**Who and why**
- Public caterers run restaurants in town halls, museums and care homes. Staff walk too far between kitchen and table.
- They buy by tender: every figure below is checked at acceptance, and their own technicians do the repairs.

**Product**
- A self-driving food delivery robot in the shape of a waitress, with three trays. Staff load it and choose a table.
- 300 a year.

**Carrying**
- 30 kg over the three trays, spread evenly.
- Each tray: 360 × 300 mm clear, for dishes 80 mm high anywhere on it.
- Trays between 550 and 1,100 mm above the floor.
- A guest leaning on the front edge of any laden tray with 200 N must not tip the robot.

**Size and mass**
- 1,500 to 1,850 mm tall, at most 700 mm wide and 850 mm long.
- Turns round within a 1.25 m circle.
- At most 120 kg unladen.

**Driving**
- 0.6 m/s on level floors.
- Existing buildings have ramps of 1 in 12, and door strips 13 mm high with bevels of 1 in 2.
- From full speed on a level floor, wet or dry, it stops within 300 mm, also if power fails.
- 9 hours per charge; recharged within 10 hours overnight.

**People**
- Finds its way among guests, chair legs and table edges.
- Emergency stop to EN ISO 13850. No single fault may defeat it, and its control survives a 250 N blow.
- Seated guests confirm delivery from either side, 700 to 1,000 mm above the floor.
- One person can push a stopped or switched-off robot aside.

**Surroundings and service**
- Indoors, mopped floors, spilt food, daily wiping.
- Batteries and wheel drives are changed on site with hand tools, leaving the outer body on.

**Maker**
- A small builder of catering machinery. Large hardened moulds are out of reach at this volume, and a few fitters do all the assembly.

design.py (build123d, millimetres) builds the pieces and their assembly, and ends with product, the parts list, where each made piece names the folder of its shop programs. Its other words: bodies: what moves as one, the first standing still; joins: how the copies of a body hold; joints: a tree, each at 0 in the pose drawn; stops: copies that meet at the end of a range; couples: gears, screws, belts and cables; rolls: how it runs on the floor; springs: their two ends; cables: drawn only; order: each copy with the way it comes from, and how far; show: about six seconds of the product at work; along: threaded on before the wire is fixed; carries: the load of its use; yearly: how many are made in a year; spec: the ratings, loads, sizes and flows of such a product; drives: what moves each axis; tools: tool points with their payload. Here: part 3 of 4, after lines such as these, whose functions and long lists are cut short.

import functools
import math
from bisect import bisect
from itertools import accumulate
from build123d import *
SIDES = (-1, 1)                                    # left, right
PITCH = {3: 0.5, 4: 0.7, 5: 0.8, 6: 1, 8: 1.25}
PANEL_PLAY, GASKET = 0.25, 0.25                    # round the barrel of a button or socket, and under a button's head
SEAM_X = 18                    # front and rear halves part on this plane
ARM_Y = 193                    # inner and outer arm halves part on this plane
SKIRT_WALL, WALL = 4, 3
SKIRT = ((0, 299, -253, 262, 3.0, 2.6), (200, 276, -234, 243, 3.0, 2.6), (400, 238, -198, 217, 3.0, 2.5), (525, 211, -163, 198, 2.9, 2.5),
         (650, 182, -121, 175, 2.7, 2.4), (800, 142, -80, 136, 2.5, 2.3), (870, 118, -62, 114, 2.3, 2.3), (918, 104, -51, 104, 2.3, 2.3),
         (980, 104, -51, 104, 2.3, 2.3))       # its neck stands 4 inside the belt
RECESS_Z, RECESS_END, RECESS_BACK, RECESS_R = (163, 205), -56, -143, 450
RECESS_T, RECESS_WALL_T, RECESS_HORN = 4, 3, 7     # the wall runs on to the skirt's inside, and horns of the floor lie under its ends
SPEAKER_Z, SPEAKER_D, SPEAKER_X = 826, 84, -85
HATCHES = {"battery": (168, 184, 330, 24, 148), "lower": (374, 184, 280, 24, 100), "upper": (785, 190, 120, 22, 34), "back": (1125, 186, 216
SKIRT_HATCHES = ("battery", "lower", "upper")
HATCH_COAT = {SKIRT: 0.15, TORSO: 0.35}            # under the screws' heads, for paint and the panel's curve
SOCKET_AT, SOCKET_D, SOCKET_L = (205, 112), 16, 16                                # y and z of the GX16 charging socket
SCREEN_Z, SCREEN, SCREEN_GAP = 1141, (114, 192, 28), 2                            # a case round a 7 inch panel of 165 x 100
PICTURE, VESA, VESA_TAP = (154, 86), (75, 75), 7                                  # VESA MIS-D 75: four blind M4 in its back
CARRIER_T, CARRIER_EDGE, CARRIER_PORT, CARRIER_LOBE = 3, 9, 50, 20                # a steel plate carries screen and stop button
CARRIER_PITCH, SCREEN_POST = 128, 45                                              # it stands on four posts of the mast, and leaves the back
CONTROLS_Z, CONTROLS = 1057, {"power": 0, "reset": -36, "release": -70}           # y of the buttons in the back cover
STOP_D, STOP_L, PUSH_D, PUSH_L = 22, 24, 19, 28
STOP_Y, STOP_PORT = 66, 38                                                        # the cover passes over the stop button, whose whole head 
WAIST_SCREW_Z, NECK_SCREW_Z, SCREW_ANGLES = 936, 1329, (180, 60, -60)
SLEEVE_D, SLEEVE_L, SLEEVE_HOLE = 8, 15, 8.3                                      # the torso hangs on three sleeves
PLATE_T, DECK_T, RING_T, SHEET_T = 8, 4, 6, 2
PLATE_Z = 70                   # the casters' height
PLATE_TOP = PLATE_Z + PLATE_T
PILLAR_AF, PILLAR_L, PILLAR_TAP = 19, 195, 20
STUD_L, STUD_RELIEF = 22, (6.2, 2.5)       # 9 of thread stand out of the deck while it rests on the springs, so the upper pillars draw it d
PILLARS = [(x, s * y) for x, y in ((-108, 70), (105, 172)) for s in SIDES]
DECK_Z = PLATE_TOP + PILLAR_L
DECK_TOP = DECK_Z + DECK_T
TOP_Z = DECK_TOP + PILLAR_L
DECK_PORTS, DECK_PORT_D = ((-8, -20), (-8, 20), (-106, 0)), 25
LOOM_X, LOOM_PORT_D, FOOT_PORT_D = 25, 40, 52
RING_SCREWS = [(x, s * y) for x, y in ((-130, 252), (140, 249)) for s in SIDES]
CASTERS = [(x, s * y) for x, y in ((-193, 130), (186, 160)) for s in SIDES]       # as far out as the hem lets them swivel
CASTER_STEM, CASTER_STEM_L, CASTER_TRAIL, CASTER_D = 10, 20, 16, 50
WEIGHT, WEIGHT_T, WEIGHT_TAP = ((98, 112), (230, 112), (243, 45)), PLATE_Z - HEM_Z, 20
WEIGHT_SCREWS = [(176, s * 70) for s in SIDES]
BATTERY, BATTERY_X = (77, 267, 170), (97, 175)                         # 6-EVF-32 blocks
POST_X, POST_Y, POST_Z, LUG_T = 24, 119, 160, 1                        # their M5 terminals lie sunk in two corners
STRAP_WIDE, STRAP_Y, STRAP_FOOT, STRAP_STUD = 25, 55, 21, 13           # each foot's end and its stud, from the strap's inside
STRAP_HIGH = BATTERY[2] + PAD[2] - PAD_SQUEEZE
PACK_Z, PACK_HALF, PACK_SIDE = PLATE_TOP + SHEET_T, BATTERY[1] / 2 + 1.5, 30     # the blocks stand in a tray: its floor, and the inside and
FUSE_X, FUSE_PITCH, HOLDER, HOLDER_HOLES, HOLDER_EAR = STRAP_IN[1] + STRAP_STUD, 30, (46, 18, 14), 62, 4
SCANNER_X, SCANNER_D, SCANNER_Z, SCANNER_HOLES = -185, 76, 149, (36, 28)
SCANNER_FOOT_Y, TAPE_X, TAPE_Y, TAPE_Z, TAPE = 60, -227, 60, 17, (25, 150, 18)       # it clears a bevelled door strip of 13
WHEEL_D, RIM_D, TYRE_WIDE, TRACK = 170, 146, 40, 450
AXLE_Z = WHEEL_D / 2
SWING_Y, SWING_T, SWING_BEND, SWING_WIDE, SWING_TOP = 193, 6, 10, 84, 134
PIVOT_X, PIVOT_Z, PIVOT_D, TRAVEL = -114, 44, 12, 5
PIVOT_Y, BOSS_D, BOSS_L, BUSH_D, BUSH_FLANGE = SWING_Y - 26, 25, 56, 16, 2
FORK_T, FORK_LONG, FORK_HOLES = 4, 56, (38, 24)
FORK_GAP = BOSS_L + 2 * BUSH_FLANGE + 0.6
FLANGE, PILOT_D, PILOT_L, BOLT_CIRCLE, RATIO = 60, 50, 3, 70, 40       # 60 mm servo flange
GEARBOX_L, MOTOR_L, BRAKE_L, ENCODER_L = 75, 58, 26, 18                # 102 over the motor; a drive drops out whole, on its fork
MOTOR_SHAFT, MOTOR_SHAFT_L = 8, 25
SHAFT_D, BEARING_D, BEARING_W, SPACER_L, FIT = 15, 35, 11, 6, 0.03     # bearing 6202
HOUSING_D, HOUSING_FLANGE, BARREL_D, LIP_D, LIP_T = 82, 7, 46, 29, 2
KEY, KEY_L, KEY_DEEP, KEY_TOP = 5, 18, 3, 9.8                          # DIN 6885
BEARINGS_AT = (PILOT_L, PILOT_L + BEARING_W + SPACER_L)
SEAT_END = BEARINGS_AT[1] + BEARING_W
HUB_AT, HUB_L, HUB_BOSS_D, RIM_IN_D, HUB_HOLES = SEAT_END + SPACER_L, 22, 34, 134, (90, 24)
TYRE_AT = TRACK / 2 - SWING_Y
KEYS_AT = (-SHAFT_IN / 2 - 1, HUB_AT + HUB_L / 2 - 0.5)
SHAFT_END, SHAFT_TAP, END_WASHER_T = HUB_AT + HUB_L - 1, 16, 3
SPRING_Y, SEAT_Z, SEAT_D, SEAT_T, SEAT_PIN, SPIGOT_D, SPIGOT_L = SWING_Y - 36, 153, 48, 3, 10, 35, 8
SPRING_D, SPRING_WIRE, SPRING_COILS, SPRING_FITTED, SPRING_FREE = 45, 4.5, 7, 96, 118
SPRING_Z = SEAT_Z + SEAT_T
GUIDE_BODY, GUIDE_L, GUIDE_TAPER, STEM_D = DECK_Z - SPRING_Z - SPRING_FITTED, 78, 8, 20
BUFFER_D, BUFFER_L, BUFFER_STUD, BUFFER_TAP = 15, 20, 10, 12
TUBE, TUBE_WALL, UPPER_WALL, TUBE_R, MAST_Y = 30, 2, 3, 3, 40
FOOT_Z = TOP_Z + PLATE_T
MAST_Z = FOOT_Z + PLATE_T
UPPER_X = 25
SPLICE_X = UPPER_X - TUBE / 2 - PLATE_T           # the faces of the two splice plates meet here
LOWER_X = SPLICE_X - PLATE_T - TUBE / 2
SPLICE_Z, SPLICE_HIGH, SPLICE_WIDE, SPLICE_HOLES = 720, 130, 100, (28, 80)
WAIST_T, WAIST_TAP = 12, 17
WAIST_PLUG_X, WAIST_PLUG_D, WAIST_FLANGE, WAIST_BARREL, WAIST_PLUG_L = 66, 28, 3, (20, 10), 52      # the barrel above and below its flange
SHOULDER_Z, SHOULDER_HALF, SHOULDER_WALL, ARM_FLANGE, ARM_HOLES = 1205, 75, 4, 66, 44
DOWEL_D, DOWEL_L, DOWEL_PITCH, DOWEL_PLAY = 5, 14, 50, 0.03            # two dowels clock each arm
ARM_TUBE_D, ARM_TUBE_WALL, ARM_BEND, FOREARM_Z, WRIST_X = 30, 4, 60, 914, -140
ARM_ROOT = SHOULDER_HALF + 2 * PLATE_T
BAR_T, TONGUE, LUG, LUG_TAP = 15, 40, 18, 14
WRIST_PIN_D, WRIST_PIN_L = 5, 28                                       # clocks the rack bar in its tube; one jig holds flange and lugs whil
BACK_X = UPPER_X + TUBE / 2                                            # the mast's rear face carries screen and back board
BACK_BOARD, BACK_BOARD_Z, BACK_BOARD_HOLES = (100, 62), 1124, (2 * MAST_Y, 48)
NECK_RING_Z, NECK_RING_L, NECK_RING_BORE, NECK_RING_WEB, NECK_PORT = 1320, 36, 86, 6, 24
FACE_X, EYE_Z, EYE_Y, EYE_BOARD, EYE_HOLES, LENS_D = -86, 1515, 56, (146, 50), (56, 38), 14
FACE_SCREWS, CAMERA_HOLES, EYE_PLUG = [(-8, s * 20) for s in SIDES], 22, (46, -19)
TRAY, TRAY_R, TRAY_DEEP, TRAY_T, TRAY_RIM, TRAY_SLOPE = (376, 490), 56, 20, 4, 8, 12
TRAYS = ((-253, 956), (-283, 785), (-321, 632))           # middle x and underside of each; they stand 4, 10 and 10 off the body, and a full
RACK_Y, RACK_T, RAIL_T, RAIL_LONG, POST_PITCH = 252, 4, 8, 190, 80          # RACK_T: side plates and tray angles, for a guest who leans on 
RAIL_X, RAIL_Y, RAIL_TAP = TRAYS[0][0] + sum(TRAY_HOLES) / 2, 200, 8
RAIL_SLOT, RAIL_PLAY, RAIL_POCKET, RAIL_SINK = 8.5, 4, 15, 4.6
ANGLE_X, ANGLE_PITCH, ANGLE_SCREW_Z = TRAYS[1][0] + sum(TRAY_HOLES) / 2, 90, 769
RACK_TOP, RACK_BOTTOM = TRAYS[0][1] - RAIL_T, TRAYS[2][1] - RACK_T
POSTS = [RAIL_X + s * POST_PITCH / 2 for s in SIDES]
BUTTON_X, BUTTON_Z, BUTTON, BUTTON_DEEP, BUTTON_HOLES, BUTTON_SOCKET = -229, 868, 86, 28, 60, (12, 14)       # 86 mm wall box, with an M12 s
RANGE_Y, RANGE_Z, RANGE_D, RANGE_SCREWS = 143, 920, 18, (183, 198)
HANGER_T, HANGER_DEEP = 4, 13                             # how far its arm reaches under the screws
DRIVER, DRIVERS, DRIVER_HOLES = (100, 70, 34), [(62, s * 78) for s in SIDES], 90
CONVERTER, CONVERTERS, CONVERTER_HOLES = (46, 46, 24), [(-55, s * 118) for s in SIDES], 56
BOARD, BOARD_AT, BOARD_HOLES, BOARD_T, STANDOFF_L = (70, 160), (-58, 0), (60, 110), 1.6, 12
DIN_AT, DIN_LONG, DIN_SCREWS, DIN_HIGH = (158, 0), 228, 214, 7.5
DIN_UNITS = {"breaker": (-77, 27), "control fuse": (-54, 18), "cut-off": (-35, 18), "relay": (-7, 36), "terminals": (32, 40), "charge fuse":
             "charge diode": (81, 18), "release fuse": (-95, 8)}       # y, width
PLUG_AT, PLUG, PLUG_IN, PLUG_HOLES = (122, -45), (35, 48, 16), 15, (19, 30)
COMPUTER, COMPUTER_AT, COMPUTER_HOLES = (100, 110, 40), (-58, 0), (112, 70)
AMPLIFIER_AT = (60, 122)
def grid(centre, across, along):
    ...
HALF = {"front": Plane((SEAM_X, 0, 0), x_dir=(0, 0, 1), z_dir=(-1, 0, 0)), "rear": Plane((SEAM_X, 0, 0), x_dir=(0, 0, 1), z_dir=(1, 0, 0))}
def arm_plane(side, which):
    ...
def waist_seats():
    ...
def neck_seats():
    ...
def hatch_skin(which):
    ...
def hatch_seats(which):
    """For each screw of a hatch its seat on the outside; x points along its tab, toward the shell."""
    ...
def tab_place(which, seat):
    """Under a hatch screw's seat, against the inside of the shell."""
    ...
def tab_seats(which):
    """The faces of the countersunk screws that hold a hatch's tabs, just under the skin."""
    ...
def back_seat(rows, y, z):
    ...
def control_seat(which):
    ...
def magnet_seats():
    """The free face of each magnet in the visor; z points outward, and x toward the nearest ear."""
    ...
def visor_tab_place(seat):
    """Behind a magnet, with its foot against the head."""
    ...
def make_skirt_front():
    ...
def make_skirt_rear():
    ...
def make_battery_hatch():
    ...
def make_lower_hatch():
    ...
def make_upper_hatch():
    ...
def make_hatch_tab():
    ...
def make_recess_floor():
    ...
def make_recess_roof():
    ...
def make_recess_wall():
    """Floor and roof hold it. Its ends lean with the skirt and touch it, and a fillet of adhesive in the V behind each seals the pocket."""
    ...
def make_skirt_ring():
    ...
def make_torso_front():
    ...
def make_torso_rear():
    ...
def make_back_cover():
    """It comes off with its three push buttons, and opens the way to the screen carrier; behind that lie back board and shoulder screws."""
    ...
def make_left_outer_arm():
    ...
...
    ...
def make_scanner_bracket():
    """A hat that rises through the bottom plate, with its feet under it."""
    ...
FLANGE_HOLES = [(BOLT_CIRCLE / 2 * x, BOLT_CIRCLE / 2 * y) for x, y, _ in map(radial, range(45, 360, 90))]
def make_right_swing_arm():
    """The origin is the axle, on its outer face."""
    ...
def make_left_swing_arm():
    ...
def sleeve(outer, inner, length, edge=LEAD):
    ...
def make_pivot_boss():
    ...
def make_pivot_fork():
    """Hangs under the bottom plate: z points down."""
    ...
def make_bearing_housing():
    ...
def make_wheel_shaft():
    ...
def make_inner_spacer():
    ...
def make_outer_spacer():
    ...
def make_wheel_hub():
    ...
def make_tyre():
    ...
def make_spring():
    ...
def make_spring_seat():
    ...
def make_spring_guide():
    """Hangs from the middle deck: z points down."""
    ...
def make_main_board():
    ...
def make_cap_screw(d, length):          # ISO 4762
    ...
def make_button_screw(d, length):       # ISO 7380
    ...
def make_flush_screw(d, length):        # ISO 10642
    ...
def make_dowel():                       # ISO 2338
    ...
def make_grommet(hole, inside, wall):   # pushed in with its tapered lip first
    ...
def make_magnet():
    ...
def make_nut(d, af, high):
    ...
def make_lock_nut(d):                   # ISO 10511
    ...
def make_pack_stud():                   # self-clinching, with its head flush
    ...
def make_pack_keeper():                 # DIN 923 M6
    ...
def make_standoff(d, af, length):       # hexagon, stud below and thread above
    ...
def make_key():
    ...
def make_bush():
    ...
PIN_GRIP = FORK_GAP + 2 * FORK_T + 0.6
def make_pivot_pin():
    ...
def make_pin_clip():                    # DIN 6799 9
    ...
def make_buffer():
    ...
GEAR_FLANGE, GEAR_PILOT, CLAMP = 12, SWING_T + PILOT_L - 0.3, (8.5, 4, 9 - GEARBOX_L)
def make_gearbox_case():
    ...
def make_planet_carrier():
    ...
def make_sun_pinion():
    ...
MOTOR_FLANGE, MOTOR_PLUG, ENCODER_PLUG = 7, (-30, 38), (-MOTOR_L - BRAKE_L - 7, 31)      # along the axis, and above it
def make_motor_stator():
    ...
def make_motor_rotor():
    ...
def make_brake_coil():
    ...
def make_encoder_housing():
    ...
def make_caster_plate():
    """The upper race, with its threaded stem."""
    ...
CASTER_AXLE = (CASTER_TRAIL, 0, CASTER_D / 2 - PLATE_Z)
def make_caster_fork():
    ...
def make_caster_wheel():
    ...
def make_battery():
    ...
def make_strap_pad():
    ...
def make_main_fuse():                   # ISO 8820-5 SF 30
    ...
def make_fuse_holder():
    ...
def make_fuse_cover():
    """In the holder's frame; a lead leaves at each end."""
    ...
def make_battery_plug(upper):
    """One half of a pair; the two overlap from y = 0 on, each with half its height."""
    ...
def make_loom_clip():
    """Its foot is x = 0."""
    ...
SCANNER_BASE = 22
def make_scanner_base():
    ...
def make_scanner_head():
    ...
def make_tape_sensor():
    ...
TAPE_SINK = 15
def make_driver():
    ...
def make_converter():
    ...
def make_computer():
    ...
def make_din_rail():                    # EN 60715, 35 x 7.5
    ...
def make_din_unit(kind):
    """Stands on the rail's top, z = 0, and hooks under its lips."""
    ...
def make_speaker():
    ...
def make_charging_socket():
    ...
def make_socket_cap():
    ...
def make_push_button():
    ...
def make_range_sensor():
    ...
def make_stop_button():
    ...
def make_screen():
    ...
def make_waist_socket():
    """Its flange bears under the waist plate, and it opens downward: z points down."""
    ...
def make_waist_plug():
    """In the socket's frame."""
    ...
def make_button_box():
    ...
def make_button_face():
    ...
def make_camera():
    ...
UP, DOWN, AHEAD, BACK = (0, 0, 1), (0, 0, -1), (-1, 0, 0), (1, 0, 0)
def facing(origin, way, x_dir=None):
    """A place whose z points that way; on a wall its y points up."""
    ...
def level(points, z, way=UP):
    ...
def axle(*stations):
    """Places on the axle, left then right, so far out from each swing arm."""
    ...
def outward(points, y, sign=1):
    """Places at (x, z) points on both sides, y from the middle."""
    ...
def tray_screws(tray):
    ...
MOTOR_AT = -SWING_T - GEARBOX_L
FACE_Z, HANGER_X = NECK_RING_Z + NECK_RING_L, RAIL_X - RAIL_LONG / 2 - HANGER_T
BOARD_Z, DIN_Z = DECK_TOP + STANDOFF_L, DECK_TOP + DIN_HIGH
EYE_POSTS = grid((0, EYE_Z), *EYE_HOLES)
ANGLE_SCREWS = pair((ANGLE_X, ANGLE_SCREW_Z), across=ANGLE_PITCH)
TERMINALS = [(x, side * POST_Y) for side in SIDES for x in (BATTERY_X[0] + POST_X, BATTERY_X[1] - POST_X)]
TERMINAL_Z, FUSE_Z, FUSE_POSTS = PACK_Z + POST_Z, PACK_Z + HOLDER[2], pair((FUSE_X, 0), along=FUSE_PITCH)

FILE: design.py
CARRIER_X, CARRIER_SCREWS = BACK_X + SCREEN_POST, [(y, SCREEN_Z + z) for y, z in CARRIER_HOLES]
SCREEN_X, BACK_POSTS, WAIST_UNDER = CARRIER_X + CARRIER_T, grid((0, BACK_BOARD_Z), *BACK_BOARD_HOLES), WAIST_SCREW_Z - WAIST_T / 2

if __name__ == "__main__":
    front, rear = HALF["front"].location, HALF["rear"].location
    hatch_screws = [(which, seat) for which in HATCHES for seat in hatch_seats(which)]
    socket, waist = back_seat(SKIRT, *SOCKET_AT).location, facing((WAIST_PLUG_X, 0, WAIST_UNDER), DOWN)
    power, reset, release = (control_seat(which).offset(GASKET).location for which in CONTROLS)
    battery_plug = facing((*PLUG_AT, TOP_Z), DOWN, (0, -1, 0))
    seams = [facing((SEAM_X, 0, 0), (side, 0, 0)) for side in SIDES]
    webs = [facing((0, side * ARM_Y, 0), (0, -1, 0)) for side in SIDES]
    m8x20, m8x16, m5x10 = (make_cap_screw(*size) for size in ((8, 20), (8, 16), (5, 10)))
    m4x6, m4x8, m4x10, m4x16, m3x6 = (make_button_screw(*size) for size in ((4, 6), (4, 8), (4, 10), (4, 16), (3, 6)))
    lock_nut, standoff, converter, lug = make_lock_nut(4), make_standoff(3, 5.5, STANDOFF_L), make_converter(), sleeve(10, 5.3, LUG_T, 0)
    push_button, holder = make_push_button(), facing((FUSE_X, 0, PACK_Z), UP, (0, 1, 0))
    gearboxes = [place * Rot(0, 0, 180) for place in axle(-SWING_T)]       # the clamp screw is reached from below

    def at(places, piece):
        return [place * piece for place in places]

    assembly = Compound(children=[
        # Chassis
        Pos(0, 0, PLATE_Z) * make_bottom_plate(),  # Bottom plate-1
        Pos(0, 0, PLATE_Z - WEIGHT_T) * make_tail_weight(),  # Tail weight-1
        *at(level(WEIGHT_SCREWS, PLATE_TOP), make_flush_screw(8, 25)),  # Tail weight screw
        *at(level(CASTERS, PLATE_Z), make_caster_plate()),  # Caster plate
        *at(level(CASTERS, PLATE_Z), make_caster_fork()),  # Caster fork
        *at([facing(Vector(x, y, PLATE_Z) + CASTER_AXLE, (0, 1, 0)) for x, y in CASTERS], make_caster_wheel()),  # Caster wheel
        *at(level(CASTERS, PLATE_TOP), make_nut(CASTER_STEM, 16, 8.4)),  # Caster nut
        *at(level(PILLARS, PLATE_TOP) + level(PILLARS, DECK_TOP), make_pillar()),  # Pillar
        *at(level(PILLARS, PLATE_Z, DOWN), m8x20),  # Pillar screw
        *at(level(PILLARS, FOOT_Z), make_nut(8, 13, 6.8)),  # Pillar nut
        Pos(0, 0, DECK_Z) * make_middle_deck(),  # Middle deck-1
        Pos(0, 0, TOP_Z) * make_top_deck(),  # Top deck-1
        *at(level(DECK_PORTS, DECK_Z), make_grommet(DECK_PORT_D, 19, DECK_T)),  # Deck grommet
        Pos(LOOM_X, 0, TOP_Z) * make_grommet(LOOM_PORT_D, 32, PLATE_T),  # Mast grommet-1
        *at(level(KEEPERS, PLATE_TOP), make_pack_keeper()),  # Pack keeper
        Pos(0, 0, PLATE_TOP) * make_battery_tray(),  # Battery tray-1
        *at(level(STRAP_STUDS + HOLDER_STUDS, PLATE_TOP), make_pack_stud()),  # Pack stud
        *at(level(PACK_SCREWS, PACK_Z), make_cap_screw(5, 8)),  # Pack screw
        *at([Pos(x, 0, PACK_Z) * Rot(0, 0, turn) for x, turn in zip(BATTERY_X, (0, 180))], make_battery()),  # Battery
        *at([Pos(0, side * STRAP_Y, PACK_Z) for side in SIDES], make_battery_strap()),  # Battery strap
        *at([Pos(sum(BATTERY_X) / 2, side * STRAP_Y, PACK_Z + STRAP_HIGH) for side in SIDES], make_strap_pad()),  # Strap pad
        *at(level(STRAP_STUDS, PACK_Z + SHEET_T) + level(HOLDER_STUDS, PACK_Z + HOLDER_EAR), make_lock_nut(5)),  # Pack nut
        holder * make_fuse_holder(),  # Fuse holder-1
        holder * Pos(0, 0, HOLDER[2]) * make_main_fuse(),  # Main fuse-1
        holder * make_fuse_cover(),  # Fuse holder cover-1
        *at(level(TERMINALS, TERMINAL_Z) + level(FUSE_POSTS, FUSE_Z + LUG_T), lug),  # Battery lug
        *at(level(TERMINALS, TERMINAL_Z + LUG_T) + level(FUSE_POSTS, FUSE_Z + 2 * LUG_T), make_button_screw(5, 8)),  # Terminal screw
        battery_plug * make_battery_plug(False),  # Battery socket-1
        battery_plug * Pos(0, PLUG_IN) * Rot(0, 0, 180) * make_battery_plug(True),  # Battery plug-1
        *at(level(PLUG_SCREWS, TOP_Z - PLUG[2], DOWN), make_cap_screw(3, 20)),  # Battery socket screw
        Pos(*EARTH_SCREW, PLATE_TOP) * lug,  # Earth lug-1
        Pos(*EARTH_SCREW, PLATE_TOP + LUG_T) * make_cap_screw(5, 8),  # Earth screw-1
        # Drives
        *at(level(pair((PIVOT_X, 0), along=2 * PIVOT_Y), PLATE_Z, DOWN), make_pivot_fork()),  # Pivot fork
        *at(level(fork_holes(-1) + fork_holes(1), PLATE_Z - FORK_T, DOWN), make_button_screw(6, 12)),  # Fork screw
        *at(level(DROOP_SCREWS, PLATE_Z, DOWN), make_cap_screw(6, 8)),  # Droop screw
        Pos(0, -SWING_Y, AXLE_Z) * make_left_swing_arm(),  # Left swing arm-1
        Pos(0, SWING_Y, AXLE_Z) * make_right_swing_arm(),  # Right swing arm-1
        *at(outward([(PIVOT_X, PIVOT_Z)], PIVOT_Y - BOSS_L / 2), make_pivot_boss()),  # Pivot boss
        *at([facing((PIVOT_X, side * (PIVOT_Y + end * BOSS_L / 2), PIVOT_Z), (0, side * end, 0)) for side in SIDES for end in SIDES], make_bush()),  # Pivot bush
        *at(outward([(PIVOT_X, PIVOT_Z)], PIVOT_Y + FORK_GAP / 2 + FORK_T), make_pivot_pin()),  # Pivot pin
        *at([place * Rot(0, 0, 90) for place in outward([(PIVOT_X, PIVOT_Z)], PIVOT_Y + FORK_GAP / 2 + FORK_T - PIN_GRIP - 1.1)], make_pin_clip()),  # Pin clip
        *at(axle(0), make_bearing_housing()),  # Bearing housing
        *at([place * Pos(x, y) for place in axle(HOUSING_FLANGE) for x, y in FLANGE_HOLES], make_cap_screw(5, 20)),  # Housing screw
        *at(axle(*BEARINGS_AT), sleeve(BEARING_D, 21.9, BEARING_W, 0.3)),  # Bearing outer ring
        *at(axle(*BEARINGS_AT), sleeve(21.4, SHAFT_D, BEARING_W, 0)),  # Bearing inner ring
        *at(axle(BEARINGS_AT[1] - SPACER_L), make_outer_spacer()),  # Outer spacer
        *at(axle(BEARINGS_AT[1] - SPACER_L, SEAT_END), make_inner_spacer()),  # Inner spacer
        *at(axle(0), make_wheel_shaft()),  # Wheel shaft
        *at([place * Pos(SHAFT_D / 2 - KEY_DEEP, 0) for place in axle(*KEYS_AT)], make_key()),  # Key
        *at(axle(HUB_AT), make_wheel_hub()),  # Wheel hub
        *at(axle(TYRE_AT), make_tyre()),  # Tyre
        *at(axle(HUB_AT + HUB_L), sleeve(24, 6.6, END_WASHER_T, 0)),  # Wheel washer
        *at(axle(HUB_AT + HUB_L + END_WASHER_T), make_button_screw(6, 16)),  # Wheel screw
        *at(gearboxes, make_gearbox_case()),  # Gearbox case
        *at(axle(-SWING_T), make_planet_carrier()),  # Planet carrier
        *at(gearboxes, make_sun_pinion()),  # Sun pinion
        *at([place * Pos(CLAMP) * Rot(-90, 0, 0) for place in gearboxes], make_cap_screw(4, 10)),  # Clamp screw
        *at(axle(MOTOR_AT), make_motor_stator()),  # Motor stator
        *at(axle(MOTOR_AT), make_motor_rotor()),  # Motor rotor
        *at(axle(MOTOR_AT - MOTOR_L), make_brake_coil()),  # Brake coil
        *at(axle(MOTOR_AT - MOTOR_L - 4.5), sleeve(42, MOTOR_SHAFT, 4, 0)),  # Brake disc
        *at(axle(MOTOR_AT - MOTOR_L - BRAKE_L), make_encoder_housing()),  # Encoder housing
        *at(axle(MOTOR_AT - MOTOR_L - BRAKE_L - 8), sleeve(36, MOTOR_SHAFT, 2, 0)),  # Encoder disc
        *at([place * Pos(x, y) * Rot(180, 0, 0) for place in axle(MOTOR_AT - MOTOR_FLANGE) for x, y in FLANGE_HOLES], make_cap_screw(5, 16)),  # Motor screw
        *at(level(pair((0, 0), along=2 * SPRING_Y), SEAT_Z), make_spring_seat()),  # Spring seat
        *at(level(pair((0, 0), along=2 * SPRING_Y), SPRING_Z), make_spring()),  # Spring
        *at(level(pair((0, 0), along=2 * SPRING_Y), DECK_Z, DOWN), make_spring_guide()),  # Spring guide
        *at(level(pair((0, 0), along=2 * SPRING_Y), DECK_TOP), m8x16),  # Guide screw
        *at(level(pair((0, 0), along=2 * SPRING_Y), DECK_Z - GUIDE_L, DOWN), make_buffer()),  # Buffer
        # Sensors and electrics of the base
        Pos(SCANNER_X, 0, PLATE_Z - SHEET_T) * make_scanner_bracket(),  # Scanner bracket-1
        *at(level(SCANNER_FEET, PLATE_Z - SHEET_T, DOWN), m5x10),  # Scanner bracket screw
        Pos(SCANNER_X, 0, SCANNER_Z) * make_scanner_base(),  # Scanner base-1
        Pos(SCANNER_X, 0, SCANNER_Z) * make_scanner_head(),  # Scanner head-1
        *at(level(grid((SCANNER_X, 0), *SCANNER_HOLES), SCANNER_Z - SHEET_T, DOWN), make_button_screw(3, 8)),  # Scanner screw
        Pos(TAPE_X, 0, TAPE_Z) * make_tape_sensor(),  # Tape sensor-1
        *at(level(TAPE_SCREWS, TAPE_Z + TAPE[2]), sleeve(10, 5.3, PLATE_Z - TAPE_Z - TAPE[2], 0)),  # Tape sensor spacer
        *at(level(TAPE_SCREWS, TAPE_Z + TAPE_SINK, DOWN), make_cap_screw(5, 45)),  # Tape sensor screw
        *at(level(DRIVERS, DECK_TOP), make_driver()),  # Servo driver
        Pos(*CONVERTERS[0], DECK_TOP) * converter,  # Converter 12 V-1
        Pos(*CONVERTERS[1], DECK_TOP) * converter,  # Converter 5 V-1
        *at(level(DRIVER_SCREWS + CONVERTER_SCREWS, DECK_TOP + 3), m4x8),  # Deck screw
        Pos(*DIN_AT, DECK_TOP) * make_din_rail(),  # DIN rail-1
        *at(level(DIN_RAIL_SCREWS, DECK_TOP + 1), m4x6),  # DIN rail screw
        Pos(DIN_AT[0], DIN_UNITS["control fuse"][0], DIN_Z) * make_din_unit("control fuse"),  # Control fuse-1
        Pos(DIN_AT[0], DIN_UNITS["charge fuse"][0], DIN_Z) * make_din_unit("charge fuse"),  # Charge fuse-1
        Pos(DIN_AT[0], DIN_UNITS["release fuse"][0], DIN_Z) * make_din_unit("release fuse"),  # Release fuse-1
        Pos(DIN_AT[0], DIN_UNITS["charge diode"][0], DIN_Z) * make_din_unit("charge diode"),  # Charge diode-1
        Pos(DIN_AT[0], DIN_UNITS["cut-off"][0], DIN_Z) * make_din_unit("cut-off"),  # Battery cut-off-1
        Pos(DIN_AT[0], DIN_UNITS["breaker"][0], DIN_Z) * make_din_unit("breaker"),  # Breaker-1

        Pos(DIN_AT[0], DIN_UNITS["relay"][0], DIN_Z) * make_din_unit("relay"),  # Drive relay-1
        Pos(DIN_AT[0], DIN_UNITS["terminals"][0], DIN_Z) * make_din_unit("terminals"),  # Terminal block-1
        Pos(*BOARD_AT, BOARD_Z) * make_main_board(),  # Main board-1
        *at(level(BOARD_SCREWS, DECK_TOP), standoff),  # Main board standoff
        *at(level(BOARD_SCREWS, BOARD_Z + BOARD_T), m3x6),  # Main board screw
        facing((*COMPUTER_AT, TOP_Z), DOWN) * make_computer(),  # Navigation computer-1
        facing((*AMPLIFIER_AT, TOP_Z), DOWN) * converter,  # Amplifier-1
        *at(level(COMPUTER_SCREWS + AMPLIFIER_SCREWS, TOP_Z - 3, DOWN), m4x10),  # Computer screw
        # Mast and arm supports
        Pos(SEAM_X, 0, FOOT_Z) * make_mast_foot(),  # Mast foot-1
        *at(level(FOOT_SCREWS, MAST_Z), m8x16),  # Mast foot screw
        *at([Pos(LOWER_X, side * MAST_Y, MAST_Z) for side in SIDES], make_lower_upright()),  # Lower upright
        *at([facing((LOWER_X + TUBE / 2, side * MAST_Y, MAST_Z), (0, -1, 0)) for side in SIDES], make_gusset()),  # Gusset
        facing((SPLICE_X - PLATE_T, 0, SPLICE_Z + SPLICE_HIGH / 2), BACK) * make_lower_splice_plate(),  # Lower splice plate-1
        facing((SPLICE_X, 0, SPLICE_Z + SPLICE_HIGH / 2), BACK) * make_upper_splice_plate(),  # Upper splice plate-1
        *at([facing((SPLICE_X + PLATE_T, y, z), BACK) for y, z in grid((0, SPLICE_Z + SPLICE_HIGH / 2), *SPLICE_HOLES)], m8x16),  # Splice screw
        *at([Pos(UPPER_X, side * MAST_Y, SPLICE_Z) for side in SIDES], make_upper_upright()),  # Upper upright
        Pos(0, 0, WAIST_SCREW_Z) * make_waist_plate(),  # Waist plate-1
        waist * make_waist_socket(),  # Waist socket-1
        Pos(WAIST_PLUG_X, 0, WAIST_UNDER + WAIST_T) * make_nut(WAIST_PLUG_D, 34, 4),  # Waist socket nut-1
        waist * make_waist_plug(),  # Waist plug-1
        Pos(SPLICE_X + PLATE_T, 0, SPLICE_Z + SPLICE_HIGH / 2) * make_loom_clip(),  # Loom clip-1
        facing((UPPER_X, -SHOULDER_HALF, SHOULDER_Z), (0, 1, 0)) * make_shoulder_bar(),  # Shoulder bar-1
        *at(outward([(UPPER_X, SHOULDER_Z)], SHOULDER_HALF), make_shoulder_flange()),  # Shoulder flange
        *at(outward(pair((UPPER_X, SHOULDER_Z), across=DOWEL_PITCH), SHOULDER_HALF), make_dowel()),  # Shoulder dowel
        *at(outward([(UPPER_X, SHOULDER_Z)], SHOULDER_HALF + PLATE_T), make_arm_flange()),  # Arm flange
        *at(outward(grid((UPPER_X, SHOULDER_Z), ARM_HOLES, ARM_HOLES), ARM_ROOT), m8x16),  # Shoulder screw
        Pos(UPPER_X, -ARM_ROOT, SHOULDER_Z) * make_left_arm_tube(),  # Left arm tube-1
        Pos(UPPER_X, ARM_ROOT, SHOULDER_Z) * make_right_arm_tube(),  # Right arm tube-1
        *at([facing((WRIST_X, side * ARM_Y, FOREARM_Z), (0, -1, 0)) for side in SIDES], make_rack_bar()),  # Rack bar
        *at(outward([(WRIST_X + TONGUE / 2, FOREARM_Z)], ARM_Y - WRIST_PIN_L / 2), sleeve(WRIST_PIN_D, WRIST_PIN_D - 2, WRIST_PIN_L, 0.3)),  # Wrist pin
        # Controls in the back
        *at([facing((BACK_X, y, z), BACK) for y, z in BACK_POSTS], standoff),  # Back board standoff
        facing((BACK_X + STANDOFF_L, 0, BACK_BOARD_Z), BACK) * make_back_board(),  # Back board-1
        *at([facing((BACK_X + STANDOFF_L + BOARD_T, y, z), BACK) for y, z in BACK_POSTS], m3x6),  # Back board screw
        *at([facing((BACK_X, y, z), BACK) for y, z in CARRIER_SCREWS], make_standoff(5, 8, SCREEN_POST)),  # Screen post
        facing((CARRIER_X, 0, SCREEN_Z), BACK) * make_screen_carrier(),  # Screen carrier-1
        *at([facing((SCREEN_X, y, z), BACK) for y, z in CARRIER_SCREWS], make_button_screw(5, 12)),  # Carrier screw
        facing((SCREEN_X, 0, SCREEN_Z), BACK) * make_screen(),  # Touch screen-1
        *at([facing((CARRIER_X, y, z), AHEAD) for y, z in grid((0, SCREEN_Z), *VESA)], m4x8),  # Screen screw
        rear * make_back_cover(),  # Back cover-1
        facing((SCREEN_X, STOP_Y, CONTROLS_Z), BACK) * make_stop_button(),  # Stop button-1
        facing((CARRIER_X, STOP_Y, CONTROLS_Z), AHEAD) * make_nut(STOP_D, 27, 4),  # Stop button nut-1
        power * push_button,  # Power button-1
        reset * push_button,  # Reset button-1
        release * push_button,  # Brake release button-1
        *at([place * Pos(0, 0, -GASKET - WALL - 3 - sag) for place, sag in ((power, 0.1), (reset, 0.4), (release, 0.8))], make_nut(PUSH_D, 22, 3)),  # Push button nut
        # Skirt
        front * make_skirt_front(),  # Skirt front-1
        rear * make_skirt_rear(),  # Skirt rear-1
        *at(seams, make_skirt_strip()),  # Skirt strip
        Pos(0, 0, PLATE_TOP) * make_skirt_ring(),  # Skirt ring-1
        *at(level(RING_SCREWS, PLATE_Z, DOWN), make_cap_screw(6, 16)),  # Ring screw
        Pos(0, 0, RECESS_Z[0] - RECESS_T) * make_recess_floor(),  # Recess floor-1
        Pos(0, 0, RECESS_Z[1]) * make_recess_roof(),  # Recess roof-1
        Pos(RECESS_BACK + RECESS_R, 0, RECESS_Z[0]) * make_recess_wall(),  # Recess wall-1
        facing((SPEAKER_X, 0, SPEAKER_Z), AHEAD) * make_speaker(),  # Speaker-1
        socket * make_charging_socket(),  # Charging socket-1
        socket * Pos(0, 0, -SKIRT_WALL - 3.3) * make_nut(SOCKET_D, 19, 3),  # Socket nut-1
        socket * make_socket_cap(),  # Socket cap-1
        rear * make_battery_hatch(),  # Battery hatch-1
        rear * make_lower_hatch(),  # Lower hatch-1
        rear * make_upper_hatch(),  # Upper hatch-1
        *at([tab_place(*screw) for screw in hatch_screws], make_hatch_tab()),  # Hatch tab
        *at([seat.location for which in HATCHES for seat in tab_seats(which)], make_flush_screw(3, 10)),  # Tab screw
        *at([seat.offset(HATCH_COAT[hatch_skin(which)[0]]).location for which, seat in hatch_screws], m4x10),  # Hatch screw
        # Torso, arms and head
        front * make_torso_front(),  # Torso front-1
        rear * make_torso_rear(),  # Torso rear-1
        *at(seams, make_side_strip()),  # Side strip
        *at(seams, make_shoulder_strip()),  # Shoulder strip
        *at([seat.offset(-SLEEVE_L).location for seat in waist_seats()], sleeve(SLEEVE_D, 6.2, SLEEVE_L, 0)),  # Waist sleeve
        *at([seat.location for seat in waist_seats()], make_button_screw(6, 25)),  # Waist screw
        arm_plane(-1, "outer").location * make_left_outer_arm(),  # Left outer arm-1
        arm_plane(-1, "inner").location * make_left_inner_arm(),  # Left inner arm-1
        arm_plane(1, "outer").location * make_right_outer_arm(),  # Right outer arm-1
        arm_plane(1, "inner").location * make_right_inner_arm(),  # Right inner arm-1
        *at(webs, make_front_arm_web()),  # Front arm web
        *at(webs, make_rear_arm_web()),  # Rear arm web
        *at(seams, make_head_strip()),  # Head strip
        front * make_head_front(),  # Head front-1
        rear * make_head_rear(),  # Head rear-1
        front * make_visor(),  # Visor-1
        *at([seat.location for seat in magnet_seats()], make_magnet()),  # Visor magnet
        *at(map(visor_tab_place, magnet_seats()), make_visor_tab()),  # Visor tab
        Pos(SEAM_X, 0, NECK_RING_Z) * make_neck_ring(),  # Neck ring-1
        Pos(SEAM_X, 0, FACE_Z - NECK_RING_WEB) * make_grommet(NECK_PORT, 18, NECK_RING_WEB),  # Neck grommet-1
        *at([seat.location for seat in neck_seats()], make_button_screw(5, 12)),  # Neck screw
        Pos(0, 0, FACE_Z) * make_face_bracket(),  # Face bracket-1
        *at(level(FACE_SCREWS, FACE_Z + SHEET_T), m4x8),  # Face bracket screw
        facing((FACE_X, 0, EYE_Z), AHEAD) * make_camera(),  # Camera-1
        *at([facing((FACE_X + SHEET_T, y, z), BACK) for y, z in pair((0, EYE_Z), across=CAMERA_HOLES)], m3x6),  # Camera screw
        facing((FACE_X - STANDOFF_L, 0, EYE_Z), AHEAD) * make_eye_board(),  # Eye board-1
        *at([facing((FACE_X, y, z), AHEAD) for y, z in EYE_POSTS], standoff),  # Eye board standoff
        *at([facing((FACE_X + SHEET_T, y, z), BACK) for y, z in EYE_POSTS], make_nut(3, 5.5, 2.4)),  # Eye board nut
        *at([facing((FACE_X - STANDOFF_L - BOARD_T, y, z), AHEAD) for y, z in EYE_POSTS], m3x6),  # Eye board screw
        Pos(0, 0, 0) * make_scarf(),  # Scarf-1
        # Rack
        Pos(0, -RACK_Y, RACK_BOTTOM) * make_left_side_plate(),  # Left side plate-1
        Pos(0, RACK_Y, RACK_BOTTOM) * make_right_side_plate(),  # Right side plate-1
        *at([Pos(RAIL_X, side * RAIL_Y, RACK_TOP) * Rot(0, 0, 90 - 90 * side) for side in SIDES], make_tray_rail()),  # Tray rail
        *at(level([(x, side * ARM_Y) for side in SIDES for x in POSTS], RACK_TOP + RAIL_T - RAIL_SINK), make_button_screw(8, 20)),  # Rail screw
        *at(level([(RAIL_X + x, side * (RAIL_Y + y)) for side in SIDES for x, y in RAIL_EAR_HOLES], RACK_TOP - RACK_T, DOWN), make_button_screw(5, 10)),  # Side plate screw
        *at([Pos(ANGLE_X, side * (RACK_Y - RACK_T), TRAYS[1][1]) * Rot(0, 0, 90 - 90 * side) for side in SIDES], make_tray_angle()),  # Tray angle
        *at(outward(ANGLE_SCREWS, RACK_Y), m4x16),  # Angle screw
        *at(outward(ANGLE_SCREWS, RACK_Y - 2 * RACK_T, -1), lock_nut),  # Angle nut
        *at([facing((x, 0, z + TRAY_DEEP), DOWN) for x, z in TRAYS], make_tray()),  # Tray
        *at(level(tray_screws(0), TRAYS[0][1] + TRAY_T), m4x10),  # Top tray screw
        *at([place for k in (1, 2) for place in level(tray_screws(k), TRAYS[k][1] + TRAY_T)], m4x16),  # Tray screw
        *at([place for k in (1, 2) for place in level(tray_screws(k), TRAYS[k][1] - RACK_T, DOWN)], lock_nut),  # Tray nut
        *at(outward([(BUTTON_X, BUTTON_Z)], RACK_Y), make_button_box()),  # Touch button
        *at(outward([(BUTTON_X, BUTTON_Z)], RACK_Y + BUTTON_DEEP - 3), make_button_face()),  # Touch button glass
        *at(outward(pair((BUTTON_X, BUTTON_Z), across=BUTTON_HOLES), RACK_Y - RACK_T, -1), m4x10),  # Touch button screw
        *at([facing((HANGER_X + HANGER_T / 2, side * RANGE_Y, RANGE_Z), (side, 0, 0)) for side in SIDES], make_sensor_hanger()),  # Sensor hanger
        *at([facing((HANGER_X, side * y, RACK_TOP + RAIL_T / 2), AHEAD) for side in SIDES for y in RANGE_SCREWS], make_button_screw(3, 10)),  # Hanger screw
        *at([facing((HANGER_X, side * RANGE_Y, RANGE_Z), AHEAD) for side in SIDES], make_range_sensor()),  # Range sensor
        *at([facing((HANGER_X + HANGER_T, side * RANGE_Y, RANGE_Z), BACK) for side in SIDES], make_nut(RANGE_D, 22, 4)),  # Range sensor nut
    ])


# ================================================================ Product
def names(piece, first, last=None):
    return [f"{piece}-{n}" for n in range(first, (last or first) + 1)]


def share(piece, k, each=1):
    """The copies of a piece that belong to side or caster k."""
    return names(piece, k * each + 1, (k + 1) * each)


def thread(d, start, end, male=False, pitch=None):
    return {"male": male, "d": d, "pitch": pitch or PITCH[d], "from": list(start), "to": list(end)}


def sockets(d, points, z0, z1):
    return [thread(d, (x, y, z0), (x, y, z1)) for x, y in points]


def bought(name, finish, material, grams, threads=None):
    return {"bought": name, "finish": finish, "material": material, "grams": grams, **({"threads": threads} if threads else {})}


WHITE, RED, GREY, BLACK, ZINC = "#e9ece9 paint", "#d3122f paint", "dark grey paint", "black plastic", "zinc steel"
STEEL, STAINLESS, ALUMINIUM = "mild steel S235", "stainless steel 304", "aluminium 6061-T6"
MADE = (
    ("ABS", WHITE, "Skirt front, Skirt rear, Battery hatch, Lower hatch, Upper hatch, Recess floor, Recess roof, Recess wall, "
                   "Left outer arm, Left inner arm, Right outer arm, Right inner arm, Head front, Head rear"),
    ("ABS", RED, "Torso front, Torso rear, Back cover"),
    ("ABS", "white plastic", "Skirt strip, Side strip, Shoulder strip, Head strip, Front arm web, Rear arm web"),
    ("ABS", "#d9d3ce plastic", "Tray"),
    ("acrylic", "#15141a plastic", "Visor"),
    (STEEL, GREY, "Bottom plate, Middle deck, Top deck, Tail weight, Battery strap, Scanner bracket, Screen carrier, Mast foot, Lower upright, Gusset, "
                  "Lower splice plate, Upper splice plate, Upper upright, Waist plate, Shoulder bar, Shoulder flange, Arm flange, Left arm tube, "
                  "Right arm tube, Rack bar"),
    (STEEL, ZINC, "Skirt ring, Battery tray, Hatch tab, Visor tab, Pivot fork, Pivot boss"),
    ("structural steel S355", ZINC, "Left swing arm, Right swing arm"),
    ("free-cutting steel 11SMnPb30", ZINC, "Pillar"),
    ("free-cutting steel 11SMnPb30", "blackened steel", "Inner spacer, Outer spacer"),
    ("steel C45", "blackened steel", "Wheel shaft"),
    (STAINLESS, STAINLESS, "Left side plate, Right side plate, Tray rail, Tray angle, Sensor hanger"),
    (ALUMINIUM, "aluminium", "Bearing housing, Wheel hub, Spring guide, Neck ring"),
    ("aluminium 5052-H32", "aluminium", "Face bracket"),
    ("acetal (POM)", BLACK, "Spring seat"),
    ("rubber NR", "black rubber", "Tyre"),
    ("spring steel", "blackened steel", "Spring"),
    ("FR4", "green plastic", "Main board, Back board, Eye board"),
)
# Screws and plain nuts that touch no plastic are set with medium threadlocker, which the joins leave out
STANDARD = {
    "ISO4762 M8x20": "Pillar screw", "ISO4762 M8x16": "Guide screw, Mast foot screw, Splice screw, Shoulder screw", "ISO4032 M8": "Pillar nut",
    "ISO4762 M6x8": "Droop screw", "ISO4032 M10": "Caster nut", "ISO4762 M6x16": "Ring screw", "ISO7380 M6x16": "Wheel screw",
    "ISO4762 M5x8": "Earth screw, Pack screw", "ISO4762 M5x10": "Scanner bracket screw",
    "ISO4762 M5x16": "Motor screw", "ISO4762 M5x20": "Housing screw", "ISO4762 M5x45": "Tape sensor screw",
    "ISO4762 M4x10": "Clamp screw", "ISO4762 M3x20": "Battery socket screw",
    "ISO7380 M6x12": "Fork screw", "ISO7380 M6x25": "Waist screw", "ISO7380 M5x8": "Terminal screw", "ISO7380 M5x10": "Side plate screw", "ISO7380 M5x12": "Neck screw, Carrier screw",
    "ISO7380 M4x6": "DIN rail screw", "ISO7380 M4x8": "Deck screw, Face bracket screw, Screen screw", "ISO7380 M4x10": "Computer screw, Hatch screw, Touch button screw, Top tray screw",
    "ISO7380 M3x6": "Main board screw, Back board screw, Camera screw, Eye board screw", "ISO7380 M3x8": "Scanner screw", "ISO7380 M3x10": "Hanger screw",
    "ISO7380 M8x20": "Rail screw", "ISO7380 M4x16": "Angle screw, Tray screw", "ISO10642 M8x25": "Tail weight screw", "ISO10642 M3x10": "Tab screw",
    "STUD M5x16": "Pack stud", "ISO7040 M5": "Pack nut",
    "ISO2338 5x14": "Shoulder dowel", "ISO10511 M4": "Angle nut, Tray nut", "ISO4032 M3": "Eye board nut",
    "DIN6799 9": "Pin clip", "BEARING 6202": "Bearing outer ring, Bearing inner ring", "MAGNET 10x2": "Visor magnet",
}
IN_VIEW = ("Hatch screw", "Tab screw", "Waist screw", "Rail screw", "Side plate screw", "Top tray screw", "Tray screw", "Tray nut", "Angle screw", "Angle nut",
           "Touch button screw", "Hanger screw")
MOTOR = "brushless servo motor 24 V 100 W 3000 rpm 0.32 N m, 60 flange, with spring-applied brake 0.18 N m and 1000-line encoder"
GEARBOX = "planetary gearbox 60 mm, two stages, 40:1, keyed hollow output, lip seal"
CASTER, SCANNER = "swivel castor 50 mm, ball race, M10 x 20 stem, 60 kg", "laser scanner 360 deg 12 m with brushless spindle motor, 5 V 2.5 W"
TOUCH, STOP = "touch button 86 x 86, lit, 12 V, with M12 socket", "emergency stop button 22 mm, latching, two normally closed contacts, 24 V 3 A"
BATTERY_PLUG = "two-pole battery connector SB 50, 50 A, mated pair"
PUSH_THREAD = [thread(PUSH_D, (0, 0, 0), (0, 0, -PUSH_L), True, 1)]
WAIST_THREAD = ((0, 0, WAIST_FLANGE + 2), (0, 0, WAIST_FLANGE + WAIST_BARREL[1]))
STANDOFF = bought("hexagon standoff M3 x 12, male and female", "brass", "brass C360", 2.5,
                  [thread(3, (0, 0, 0), (0, 0, -6), True), thread(3, (0, 0, STANDOFF_L), (0, 0, STANDOFF_L - 7))])
UNITS = {
    "Caster plate": bought(CASTER, ZINC, "steel", 80, [thread(CASTER_STEM, (0, 0, 0), (0, 0, CASTER_STEM_L), True, 1.5)]),
    "Caster fork": bought(CASTER, ZINC, "steel", 80), "Caster wheel": bought(CASTER, "grey plastic", "TPU", 50),
    "Battery": bought("sealed lead-acid battery 6-EVF-32, 12 V 32 Ah", "#2b3a55 plastic", "ABS", 9600,
                      sockets(5, pair((POST_X, 0), along=2 * POST_Y), POST_Z, POST_Z - 9)),
    "Strap pad": bought("self-adhesive EPDM foam strip 25 x 6, 140 long", "black rubber", "foam", 3),
    "Main fuse": bought("bolt-down strip fuse 30 A 32 V, ISO 8820-5", "orange plastic", "PA6 V0", 5),
    "Fuse holder": bought("holder for a bolt-down strip fuse, two M5 terminals, 58 V 100 A", BLACK, "PA6-GF30 V0", 28,
                          sockets(5, pair((0, 0), across=FUSE_PITCH), HOLDER[2], HOLDER[2] - 9)),
    "Fuse holder cover": bought("snap-on terminal cover", BLACK, "PA6 V0", 4),
    "Pack keeper": bought("slotted shoulder screw DIN 923 M6 x 2.5", ZINC, "steel", 6, [thread(6, (0, 0, 0), (0, 0, -9), True)]),
    "Wrist pin": bought("spring pin ISO 8752 5 x 28", "blackened steel", "spring steel", 3),
    "Battery socket": bought(BATTERY_PLUG, "red plastic", "PC V0", 35), "Battery plug": bought(BATTERY_PLUG, "red plastic", "PC V0", 35),
    **{f"{place} grommet": bought(f"rubber grommet for a {hole} hole in a {wall} wall", "black rubber", "rubber EPDM", grams) for place, hole, wall, grams in (
        ("Deck", DECK_PORT_D, DECK_T, 2), ("Mast", LOOM_PORT_D, PLATE_T, 7), ("Neck", NECK_PORT, NECK_RING_WEB, 3))},
    "Loom clip": bought("self-adhesive cable clip 18 mm, releasable", BLACK, "PA6", 3),
    "Pivot bush": bought("flanged sintered bronze bush 12 x 16 x 12", "bronze", "sintered bronze", 12),
    "Pivot pin": bought("hardened clevis pin 12 x 75 with clip groove", ZINC, "steel", 70),
    "Key": bought("parallel key DIN 6885 A 5 x 5 x 18", "steel", "steel C45", 3),
    "Wheel washer": bought("thick washer DIN 7349 M6, 24 x 3", ZINC, "steel", 10),
    "Buffer": bought("rubber buffer 15 x 20 with M4 stud", "black rubber", "rubber NR", 8, [thread(4, (0, 0, 0), (0, 0, -BUFFER_STUD), True)]),
    "Gearbox case": bought(GEARBOX, "blackened steel", "steel", 820, sockets(5, FLANGE_HOLES, 0, -GEAR_FLANGE) + sockets(5, FLANGE_HOLES, -GEARBOX_L, GEAR_FLANGE - GEARBOX_L)),
    "Planet carrier": bought(GEARBOX, "steel", "steel", 250),
    "Sun pinion": bought(GEARBOX, "steel", "steel", 110, [thread(4, (CLAMP[0], -0.6, CLAMP[2]), (CLAMP[0], -9, CLAMP[2]))]),
    "Motor stator": bought(MOTOR, "black paint", "aluminium", 680), "Motor rotor": bought(MOTOR, "steel", "steel", 280),
    "Brake coil": bought(MOTOR, ZINC, "steel", 300), "Brake disc": bought(MOTOR, "brown plastic", "steel", 25),
    "Encoder housing": bought(MOTOR, BLACK, "PBT-GF30", 30), "Encoder disc": bought(MOTOR, "chrome", "steel", 5),
    "Scanner base": bought(SCANNER, BLACK, "ABS", 110, sockets(3, grid((0, 0), *SCANNER_HOLES), 0, 8)), "Scanner head": bought(SCANNER, BLACK, "ABS", 80),
    "Tape sensor": bought("magnetic guide sensor 150 mm, 12 V 0.5 W", "dark grey plastic", "aluminium", 130),
    "Earth lug": bought("ring terminal M5", "tin", "copper", 0.5), "Battery lug": bought("ring terminal M5", "tin", "copper", 0.5),
    "Waist sleeve": bought("spacer sleeve 8 x 6.2 x 15", ZINC, "steel", 2.4),
    "Tape sensor spacer": bought("spacer sleeve 10 x 5.3 x 35", "aluminium", "aluminium", 5),
    "Servo driver": bought("servo driver 24 V, 10 A, 20 A peak, RS-485, with enable input and brake output", "black paint", "aluminium", 280),
    "Converter 12 V": bought("DC converter 24 V to 12 V 5 A", "aluminium", "aluminium", 90),
    "Converter 5 V": bought("DC converter 24 V to 5 V 5 A", "aluminium", "aluminium", 90),
    "DIN rail": bought("DIN rail 35 x 7.5, 228 long", ZINC, "steel", 74),
    "Control fuse": bought("rail fuse holder with fuse 4 A", "light grey plastic", "PA6 V0", 60),
    "Charge fuse": bought("rail fuse holder with fuse 6 A", "light grey plastic", "PA6 V0", 60),
    "Release fuse": bought("rail fuse terminal with fuse 5 x 20, 1 A", "light grey plastic", "PA6 V0", 20),
    "Charge diode": bought("rail blocking diode module, Schottky, 60 V 10 A", "light grey plastic", "PA6 V0", 70),
    "Battery cut-off": bought("rail undervoltage cut-off 24 V 10 A, opens at 22 V", "light grey plastic", "PA6 V0", 70),
    "Breaker": bought("rail circuit breaker and main switch 25 A DC", "white plastic", "PA6 V0", 130),
    "Drive relay": bought("rail power relay 40 A, coil 12 V 1.6 W", "#2a5fa8 plastic", "PA6 V0", 120),
    "Terminal block": bought("rail distribution terminals 40 A, five poles", "grey plastic", "PA6 V0", 90),
    "Main board standoff": STANDOFF, "Back board standoff": STANDOFF, "Eye board standoff": STANDOFF,
    "Screen post": bought("hexagon standoff M5 x 45, male and female", ZINC, "steel", 19, [thread(5, (0, 0, 0), (0, 0, -10), True), thread(5, (0, 0, SCREEN_POST), (0, 0, SCREEN_POST - 11))]),
    "Navigation computer": bought("fanless navigation computer with inertial sensor and RS-232 port, 12 V 15 W", "black paint", "aluminium", 600),
    "Amplifier": bought("audio amplifier 12 V 10 W", "#2a5fa8 paint", "aluminium", 80),
    "Speaker": bought("speaker 84 mm 4 ohm 10 W with grille", BLACK, "ABS", 260),
    "Charging socket": bought("charging socket GX16, three poles, 29 V 7 A", "chrome", "zinc", 12, [thread(SOCKET_D, (0, 0, 0), (0, 0, -SOCKET_L), True, 1)]),
    "Socket nut": bought("panel nut M16 x 1", "chrome", "brass C360", 3, [thread(SOCKET_D, (0, 0, 0), (0, 0, 3), pitch=1)]),
    "Socket cap": bought("rubber dust cap for a GX16 socket", "black rubber", "rubber EPDM", 2),
    "Power button": bought("push button 19 mm, latching, lit, 24 V 5 A", "chrome", STAINLESS, 25, PUSH_THREAD),
    **{f"{job} button": bought("push button 19 mm, momentary, 24 V 5 A", "chrome", STAINLESS, 25, PUSH_THREAD) for job in ("Reset", "Brake release")},
    "Push button nut": bought("panel nut M19 x 1", "chrome", "brass C360", 4, [thread(PUSH_D, (0, 0, 0), (0, 0, 3), pitch=1)]),
    "Stop button": bought(STOP, "red plastic", "PA6", 30, [thread(STOP_D, (0, 0, 0), (0, 0, -STOP_L), True, 1)]),
    "Stop button nut": bought("panel nut M22 x 1", "chrome", "brass C360", 7, [thread(STOP_D, (0, 0, 0), (0, 0, 4), pitch=1)]),
    "Touch screen": bought("cased touch-screen computer 7 inch with wireless, 12 V 8 W, VESA 75", BLACK, "ABS", 520, sockets(4, grid((0, 0), *VESA), 0, VESA_TAP)),
    "Waist socket": bought("circular panel socket 28 mm, 24 poles, keyed, 5 A", "chrome", "zinc", 45,
                           [thread(WAIST_PLUG_D, (0, 0, 0), (0, 0, -WAIST_BARREL[0]), True, 1.5), thread(WAIST_PLUG_D, *WAIST_THREAD, True, 1.5)]),
    "Waist socket nut": bought("panel nut M28 x 1.5", "chrome", "brass C360", 12, [thread(WAIST_PLUG_D, (0, 0, 0), (0, 0, 4), pitch=1.5)]),
    "Waist plug": bought("circular cable plug 28 mm, 24 poles, keyed, 5 A, with coupling ring", "chrome", "zinc", 70, [thread(WAIST_PLUG_D, *WAIST_THREAD, pitch=1.5)]),
    "Camera": bought("USB camera module, 150 deg, with microphone, 5 V 1 W", BLACK, "ABS", 20, sockets(3, pair((0, 0), across=CAMERA_HOLES), 0, 6)),
    "Touch button": bought(TOUCH, "aluminium", "zinc", 190, sockets(4, pair((0, 0), across=BUTTON_HOLES), 0, 8)),
    "Touch button glass": bought(TOUCH, "#1c1a22 plastic", "acrylic", 22),
    "Range sensor": bought("ultrasonic range sensor M18 with taught window and M12 socket, 12 V 0.3 W", "#241c20 plastic", "PBT-GF30", 35, [thread(RANGE_D, (0, 0, 0), (0, 0, -30), True, 1)]),
    "Range sensor nut": bought("panel nut M18 x 1", "chrome", "brass C360", 5, [thread(RANGE_D, (0, 0, 0), (0, 0, 4), pitch=1)]),
    "Scarf": bought("silk neckerchief", "#c81e3c fabric", "fabric", 30),
}
PIECES = {
    **{name: {"folder": name.lower().replace(" ", "_"), "material": material, "finish": finish} for material, finish, row in MADE for name in row.split(", ")},
    **{name: {"bought": size, **({"finish": STAINLESS} if name in IN_VIEW else {})} for size, row in STANDARD.items() for name in row.split(", ")},
    **UNITS,
}
PIECES["Pillar"]["threads"] = [thread(8, (0, 0, 0), (0, 0, PILLAR_TAP)), thread(8, (0, 0, PILLAR_L + STUD_RELIEF[1]), (0, 0, PILLAR_L + STUD_L), True)]

HAND = ("left", "right")
BODIES, JOINS, JOINTS, STOPS, COUPLES, SPRINGS, DRIVES = {"frame": ["Bottom plate-1"]}, [], [], [], [], [], []
for k, (side, hand) in enumerate(zip(SIDES, HAND)):
    one, arm, wheel, rotor = (lambda piece: f"{piece}-{k + 1}"), f"{hand} swing arm", f"{hand} wheel", f"{hand} rotor"
    swing, tube, outer, inner = (f"{hand.title()} {piece}-1" for piece in ("swing arm", "arm tube", "outer arm", "inner arm"))
    BODIES[arm] = [swing, *map(one, ("Pivot boss", "Bearing housing", "Outer spacer", "Gearbox case", "Motor stator", "Brake coil", "Encoder housing", "Spring seat")),
                   *share("Pivot bush", k, 2), *share("Bearing outer ring", k, 2), *share("Housing screw", k, 4), *share("Motor screw", k, 4)]
    BODIES[wheel] = [*map(one, ("Wheel shaft", "Wheel hub", "Tyre", "Wheel washer", "Wheel screw", "Planet carrier")),
                     *share("Bearing inner ring", k, 2), *share("Inner spacer", k, 2), *share("Key", k, 2)]
    BODIES[rotor] = [*map(one, ("Motor rotor", "Sun pinion", "Clamp screw", "Brake disc", "Encoder disc"))]
    JOINTS += [{"name": f"{hand} suspension", "type": "hinge", "on": "frame", "moves": arm, "at": [PIVOT_X, side * PIVOT_Y, PIVOT_Z], "axis": [0, -1, 0],
                "range": [-TRAVEL, TRAVEL]},
               {"name": wheel, "type": "hinge", "on": arm, "moves": wheel, "at": [0, side * TRACK / 2, AXLE_Z], "axis": [0, -1, 0]},
               {"name": rotor, "type": "hinge", "on": arm, "moves": rotor, "at": [0, side * (SWING_Y + MOTOR_AT), AXLE_Z], "axis": [0, -1, 0]}]
    STOPS += [{"joint": f"{hand} suspension", "at": -TRAVEL, "between": [swing, one("Droop screw")]},
              {"joint": f"{hand} suspension", "at": TRAVEL, "between": [one("Spring seat"), one("Buffer")]}]
    COUPLES.append({"follows": rotor, "drive": wheel, "ratio": RATIO, "between": [one("Sun pinion"), one("Planet carrier")], "unit": True})
    SPRINGS.append({"copy": one("Spring"), "from": [arm, [0, side * SPRING_Y, SPRING_Z]], "to": ["frame", [0, side * SPRING_Y, SPRING_Z + SPRING_FITTED]]})
    # 0.32 N m x 40 x 0.9 = 11.5 N m; the driver allows twice that to pull, and 7 N m to slow down. 404 degrees a second is 0.6 m/s, and 2700 rpm at the motor.
    # The two push with 270 N, and with the tyres' 450 N at peak. Laden, a square edge of 5 asks 400 N, and a door strip of 13 with a bevel of 1 in 2 asks 312 N.
    # The brakes give 2 x 0.18 N m x 40 = 170 N at the tyres, 190 N with the gears' losses: they stop 137 kg from 0.6 m/s in 168 mm, with all casters down.
    # On slopes over 2 degrees the inertial sensor holds the speed to 0.2 m/s. Down 1 in 12, which pulls with 112 N, it then stops in 50 mm, or 185 mm if wet.
    DRIVES.append({"joint": wheel, "by": [one("Motor stator"), one("Motor rotor")], "rated": 11.5, "peak": 23, "speed": 404, "brake": True})
    # All welds are MIG fillets.
    JOINS += [[a, b, "weld"] for a, b in (
        (one("Pivot boss"), swing), (one("Lower upright"), "Mast foot-1"), (one("Gusset"), "Mast foot-1"), (one("Gusset"), one("Lower upright")),
        ("Lower splice plate-1", one("Lower upright")), ("Upper splice plate-1", one("Upper upright")), ("Waist plate-1", one("Upper upright")),
        ("Shoulder bar-1", one("Upper upright")), (one("Shoulder flange"), "Shoulder bar-1"), (one("Arm flange"), tube), (one("Rack bar"), tube))]
    JOINS += [[dowel, one("Shoulder flange"), "press"] for dowel in share("Shoulder dowel", k, 2)]
    JOINS += [[one(f"{strip} strip"), f"{shell} {half}-1", "glue"] for half in HALF
              for strip, shell in (("Skirt", "Skirt"), ("Side", "Torso"), ("Shoulder", "Torso"), ("Head", "Head"))]
    JOINS += [[one(f"{edge} arm web"), piece, "glue"] for edge in ("Front", "Rear") for piece in (outer, inner, tube)]
    JOINS += [[bush, one("Pivot boss"), "press"] for bush in share("Pivot bush", k, 2)]
    JOINS += [[ring, one("Wheel shaft"), "press"] for ring in share("Bearing inner ring", k, 2)]
    JOINS += [[ring, one("Bearing housing"), "press"] for ring in share("Bearing outer ring", k, 2)]
    JOINS += [[one("Sun pinion"), one("Motor rotor"), "clamp"], [one("Pin clip"), one("Pivot pin"), "snap"], [one("Tyre"), one("Wheel hub"), "glue"],
              [one("Strap pad"), one("Battery strap"), "glue"], [one("Wrist pin"), one("Rack bar"), "press"],
              [outer, inner, "glue"], [inner, "Torso front-1", "glue"], [inner, "Torso rear-1", "glue"]]
for k, (x, y) in enumerate(CASTERS):
    fork, wheel = f"caster fork {k + 1}", f"caster wheel {k + 1}"
    BODIES[fork], BODIES[wheel] = share("Caster fork", k), share("Caster wheel", k)
    JOINTS += [{"name": f"caster swivel {k + 1}", "type": "hinge", "on": "frame", "moves": fork, "at": [x, y, PLATE_Z - 10], "axis": [0, 0, 1]},
               {"name": wheel, "type": "hinge", "on": fork, "moves": wheel, "at": [x + CASTER_TRAIL, y, CASTER_D / 2], "axis": [0, -1, 0]}]
BODIES["scanner head"] = ["Scanner head-1"]
JOINTS.append({"name": "scanner", "type": "hinge", "on": "frame", "moves": "scanner head", "at": [SCANNER_X, 0, SCANNER_Z + SCANNER_BASE], "axis": [0, 0, 1]})
DRIVES.append({"joint": "scanner", "by": ["Scanner base-1", "Scanner head-1"], "rated": 0.01, "peak": 0.02, "speed": 3600, "brake": False})
# ABS is bonded with methacrylate adhesive, to itself and to metal, and a fillet of it seals the recess; clip and pads are self-adhesive.
# The shoulders' seams carry no load and take paintable polyurethane, which a knife parts: with its four screws out, an arm then comes off whole.
JOINS += [[f"{a}-1", f"{b}-1", "glue"] for a, b in (
    ("Skirt front", "Skirt rear"), ("Skirt ring", "Skirt front"), ("Skirt ring", "Skirt rear"), ("Recess floor", "Skirt front"), ("Recess roof", "Skirt front"),
    ("Recess wall", "Recess floor"), ("Recess wall", "Recess roof"), ("Speaker", "Skirt front"), ("Torso front", "Torso rear"),
    ("Head front", "Head rear"), ("Neck ring", "Head front"), ("Neck ring", "Head rear"), ("Loom clip", "Upper splice plate"))]
for magnet, tab in zip(names("Visor magnet", 1, 4), names("Visor tab", 1, 4)):
    JOINS += [[magnet, "Visor-1", "glue"], [magnet, tab, "magnet"], [tab, "Head front-1", "glue"]]

SKIRT_TABS = 4 * len(SKIRT_HATCHES)
# The back cover's flat tabs are bedded in polyurethane, which fills up to 0.8 under the torso's curve; their screws are tightened once it has set.
JOINS += [[tab, "Skirt rear-1" if n < SKIRT_TABS else "Torso rear-1", "glue"] for n, tab in enumerate(names("Hatch tab", 1, 4 * len(HATCHES)))]
JOINS += [[stud, "Battery tray-1", "press"] for stud in names("Pack stud", 1, 6)]
JOINS.append(["Fuse holder cover-1", "Fuse holder-1", "snap"])
JOINS.append(["Socket cap-1", "Charging socket-1", "press"])
RAIL_UNITS = [f"{unit}-1" for unit in ("Release fuse", "Breaker", "Control fuse", "Battery cut-off", "Drive relay", "Terminal block", "Charge fuse", "Charge diode")]
JOINS += [[unit, "DIN rail-1", "snap"] for unit in RAIL_UNITS]


# ---- Order of assembly
def put(copies, way=None, travel=40):
    copies = [copies] if isinstance(copies, str) else list(copies)
    return {"put": copies, **({"from": list(way), "travel": travel} if way else {})}


def group(name, steps, way, travel):
    return [{"group": name, "steps": steps}, put("@" + name, way, travel)]


def screwed_in(piece, ways, travel=30, first=1):
    return [put(f"{piece}-{n}", way, travel) for n, way in enumerate(ways, first)]
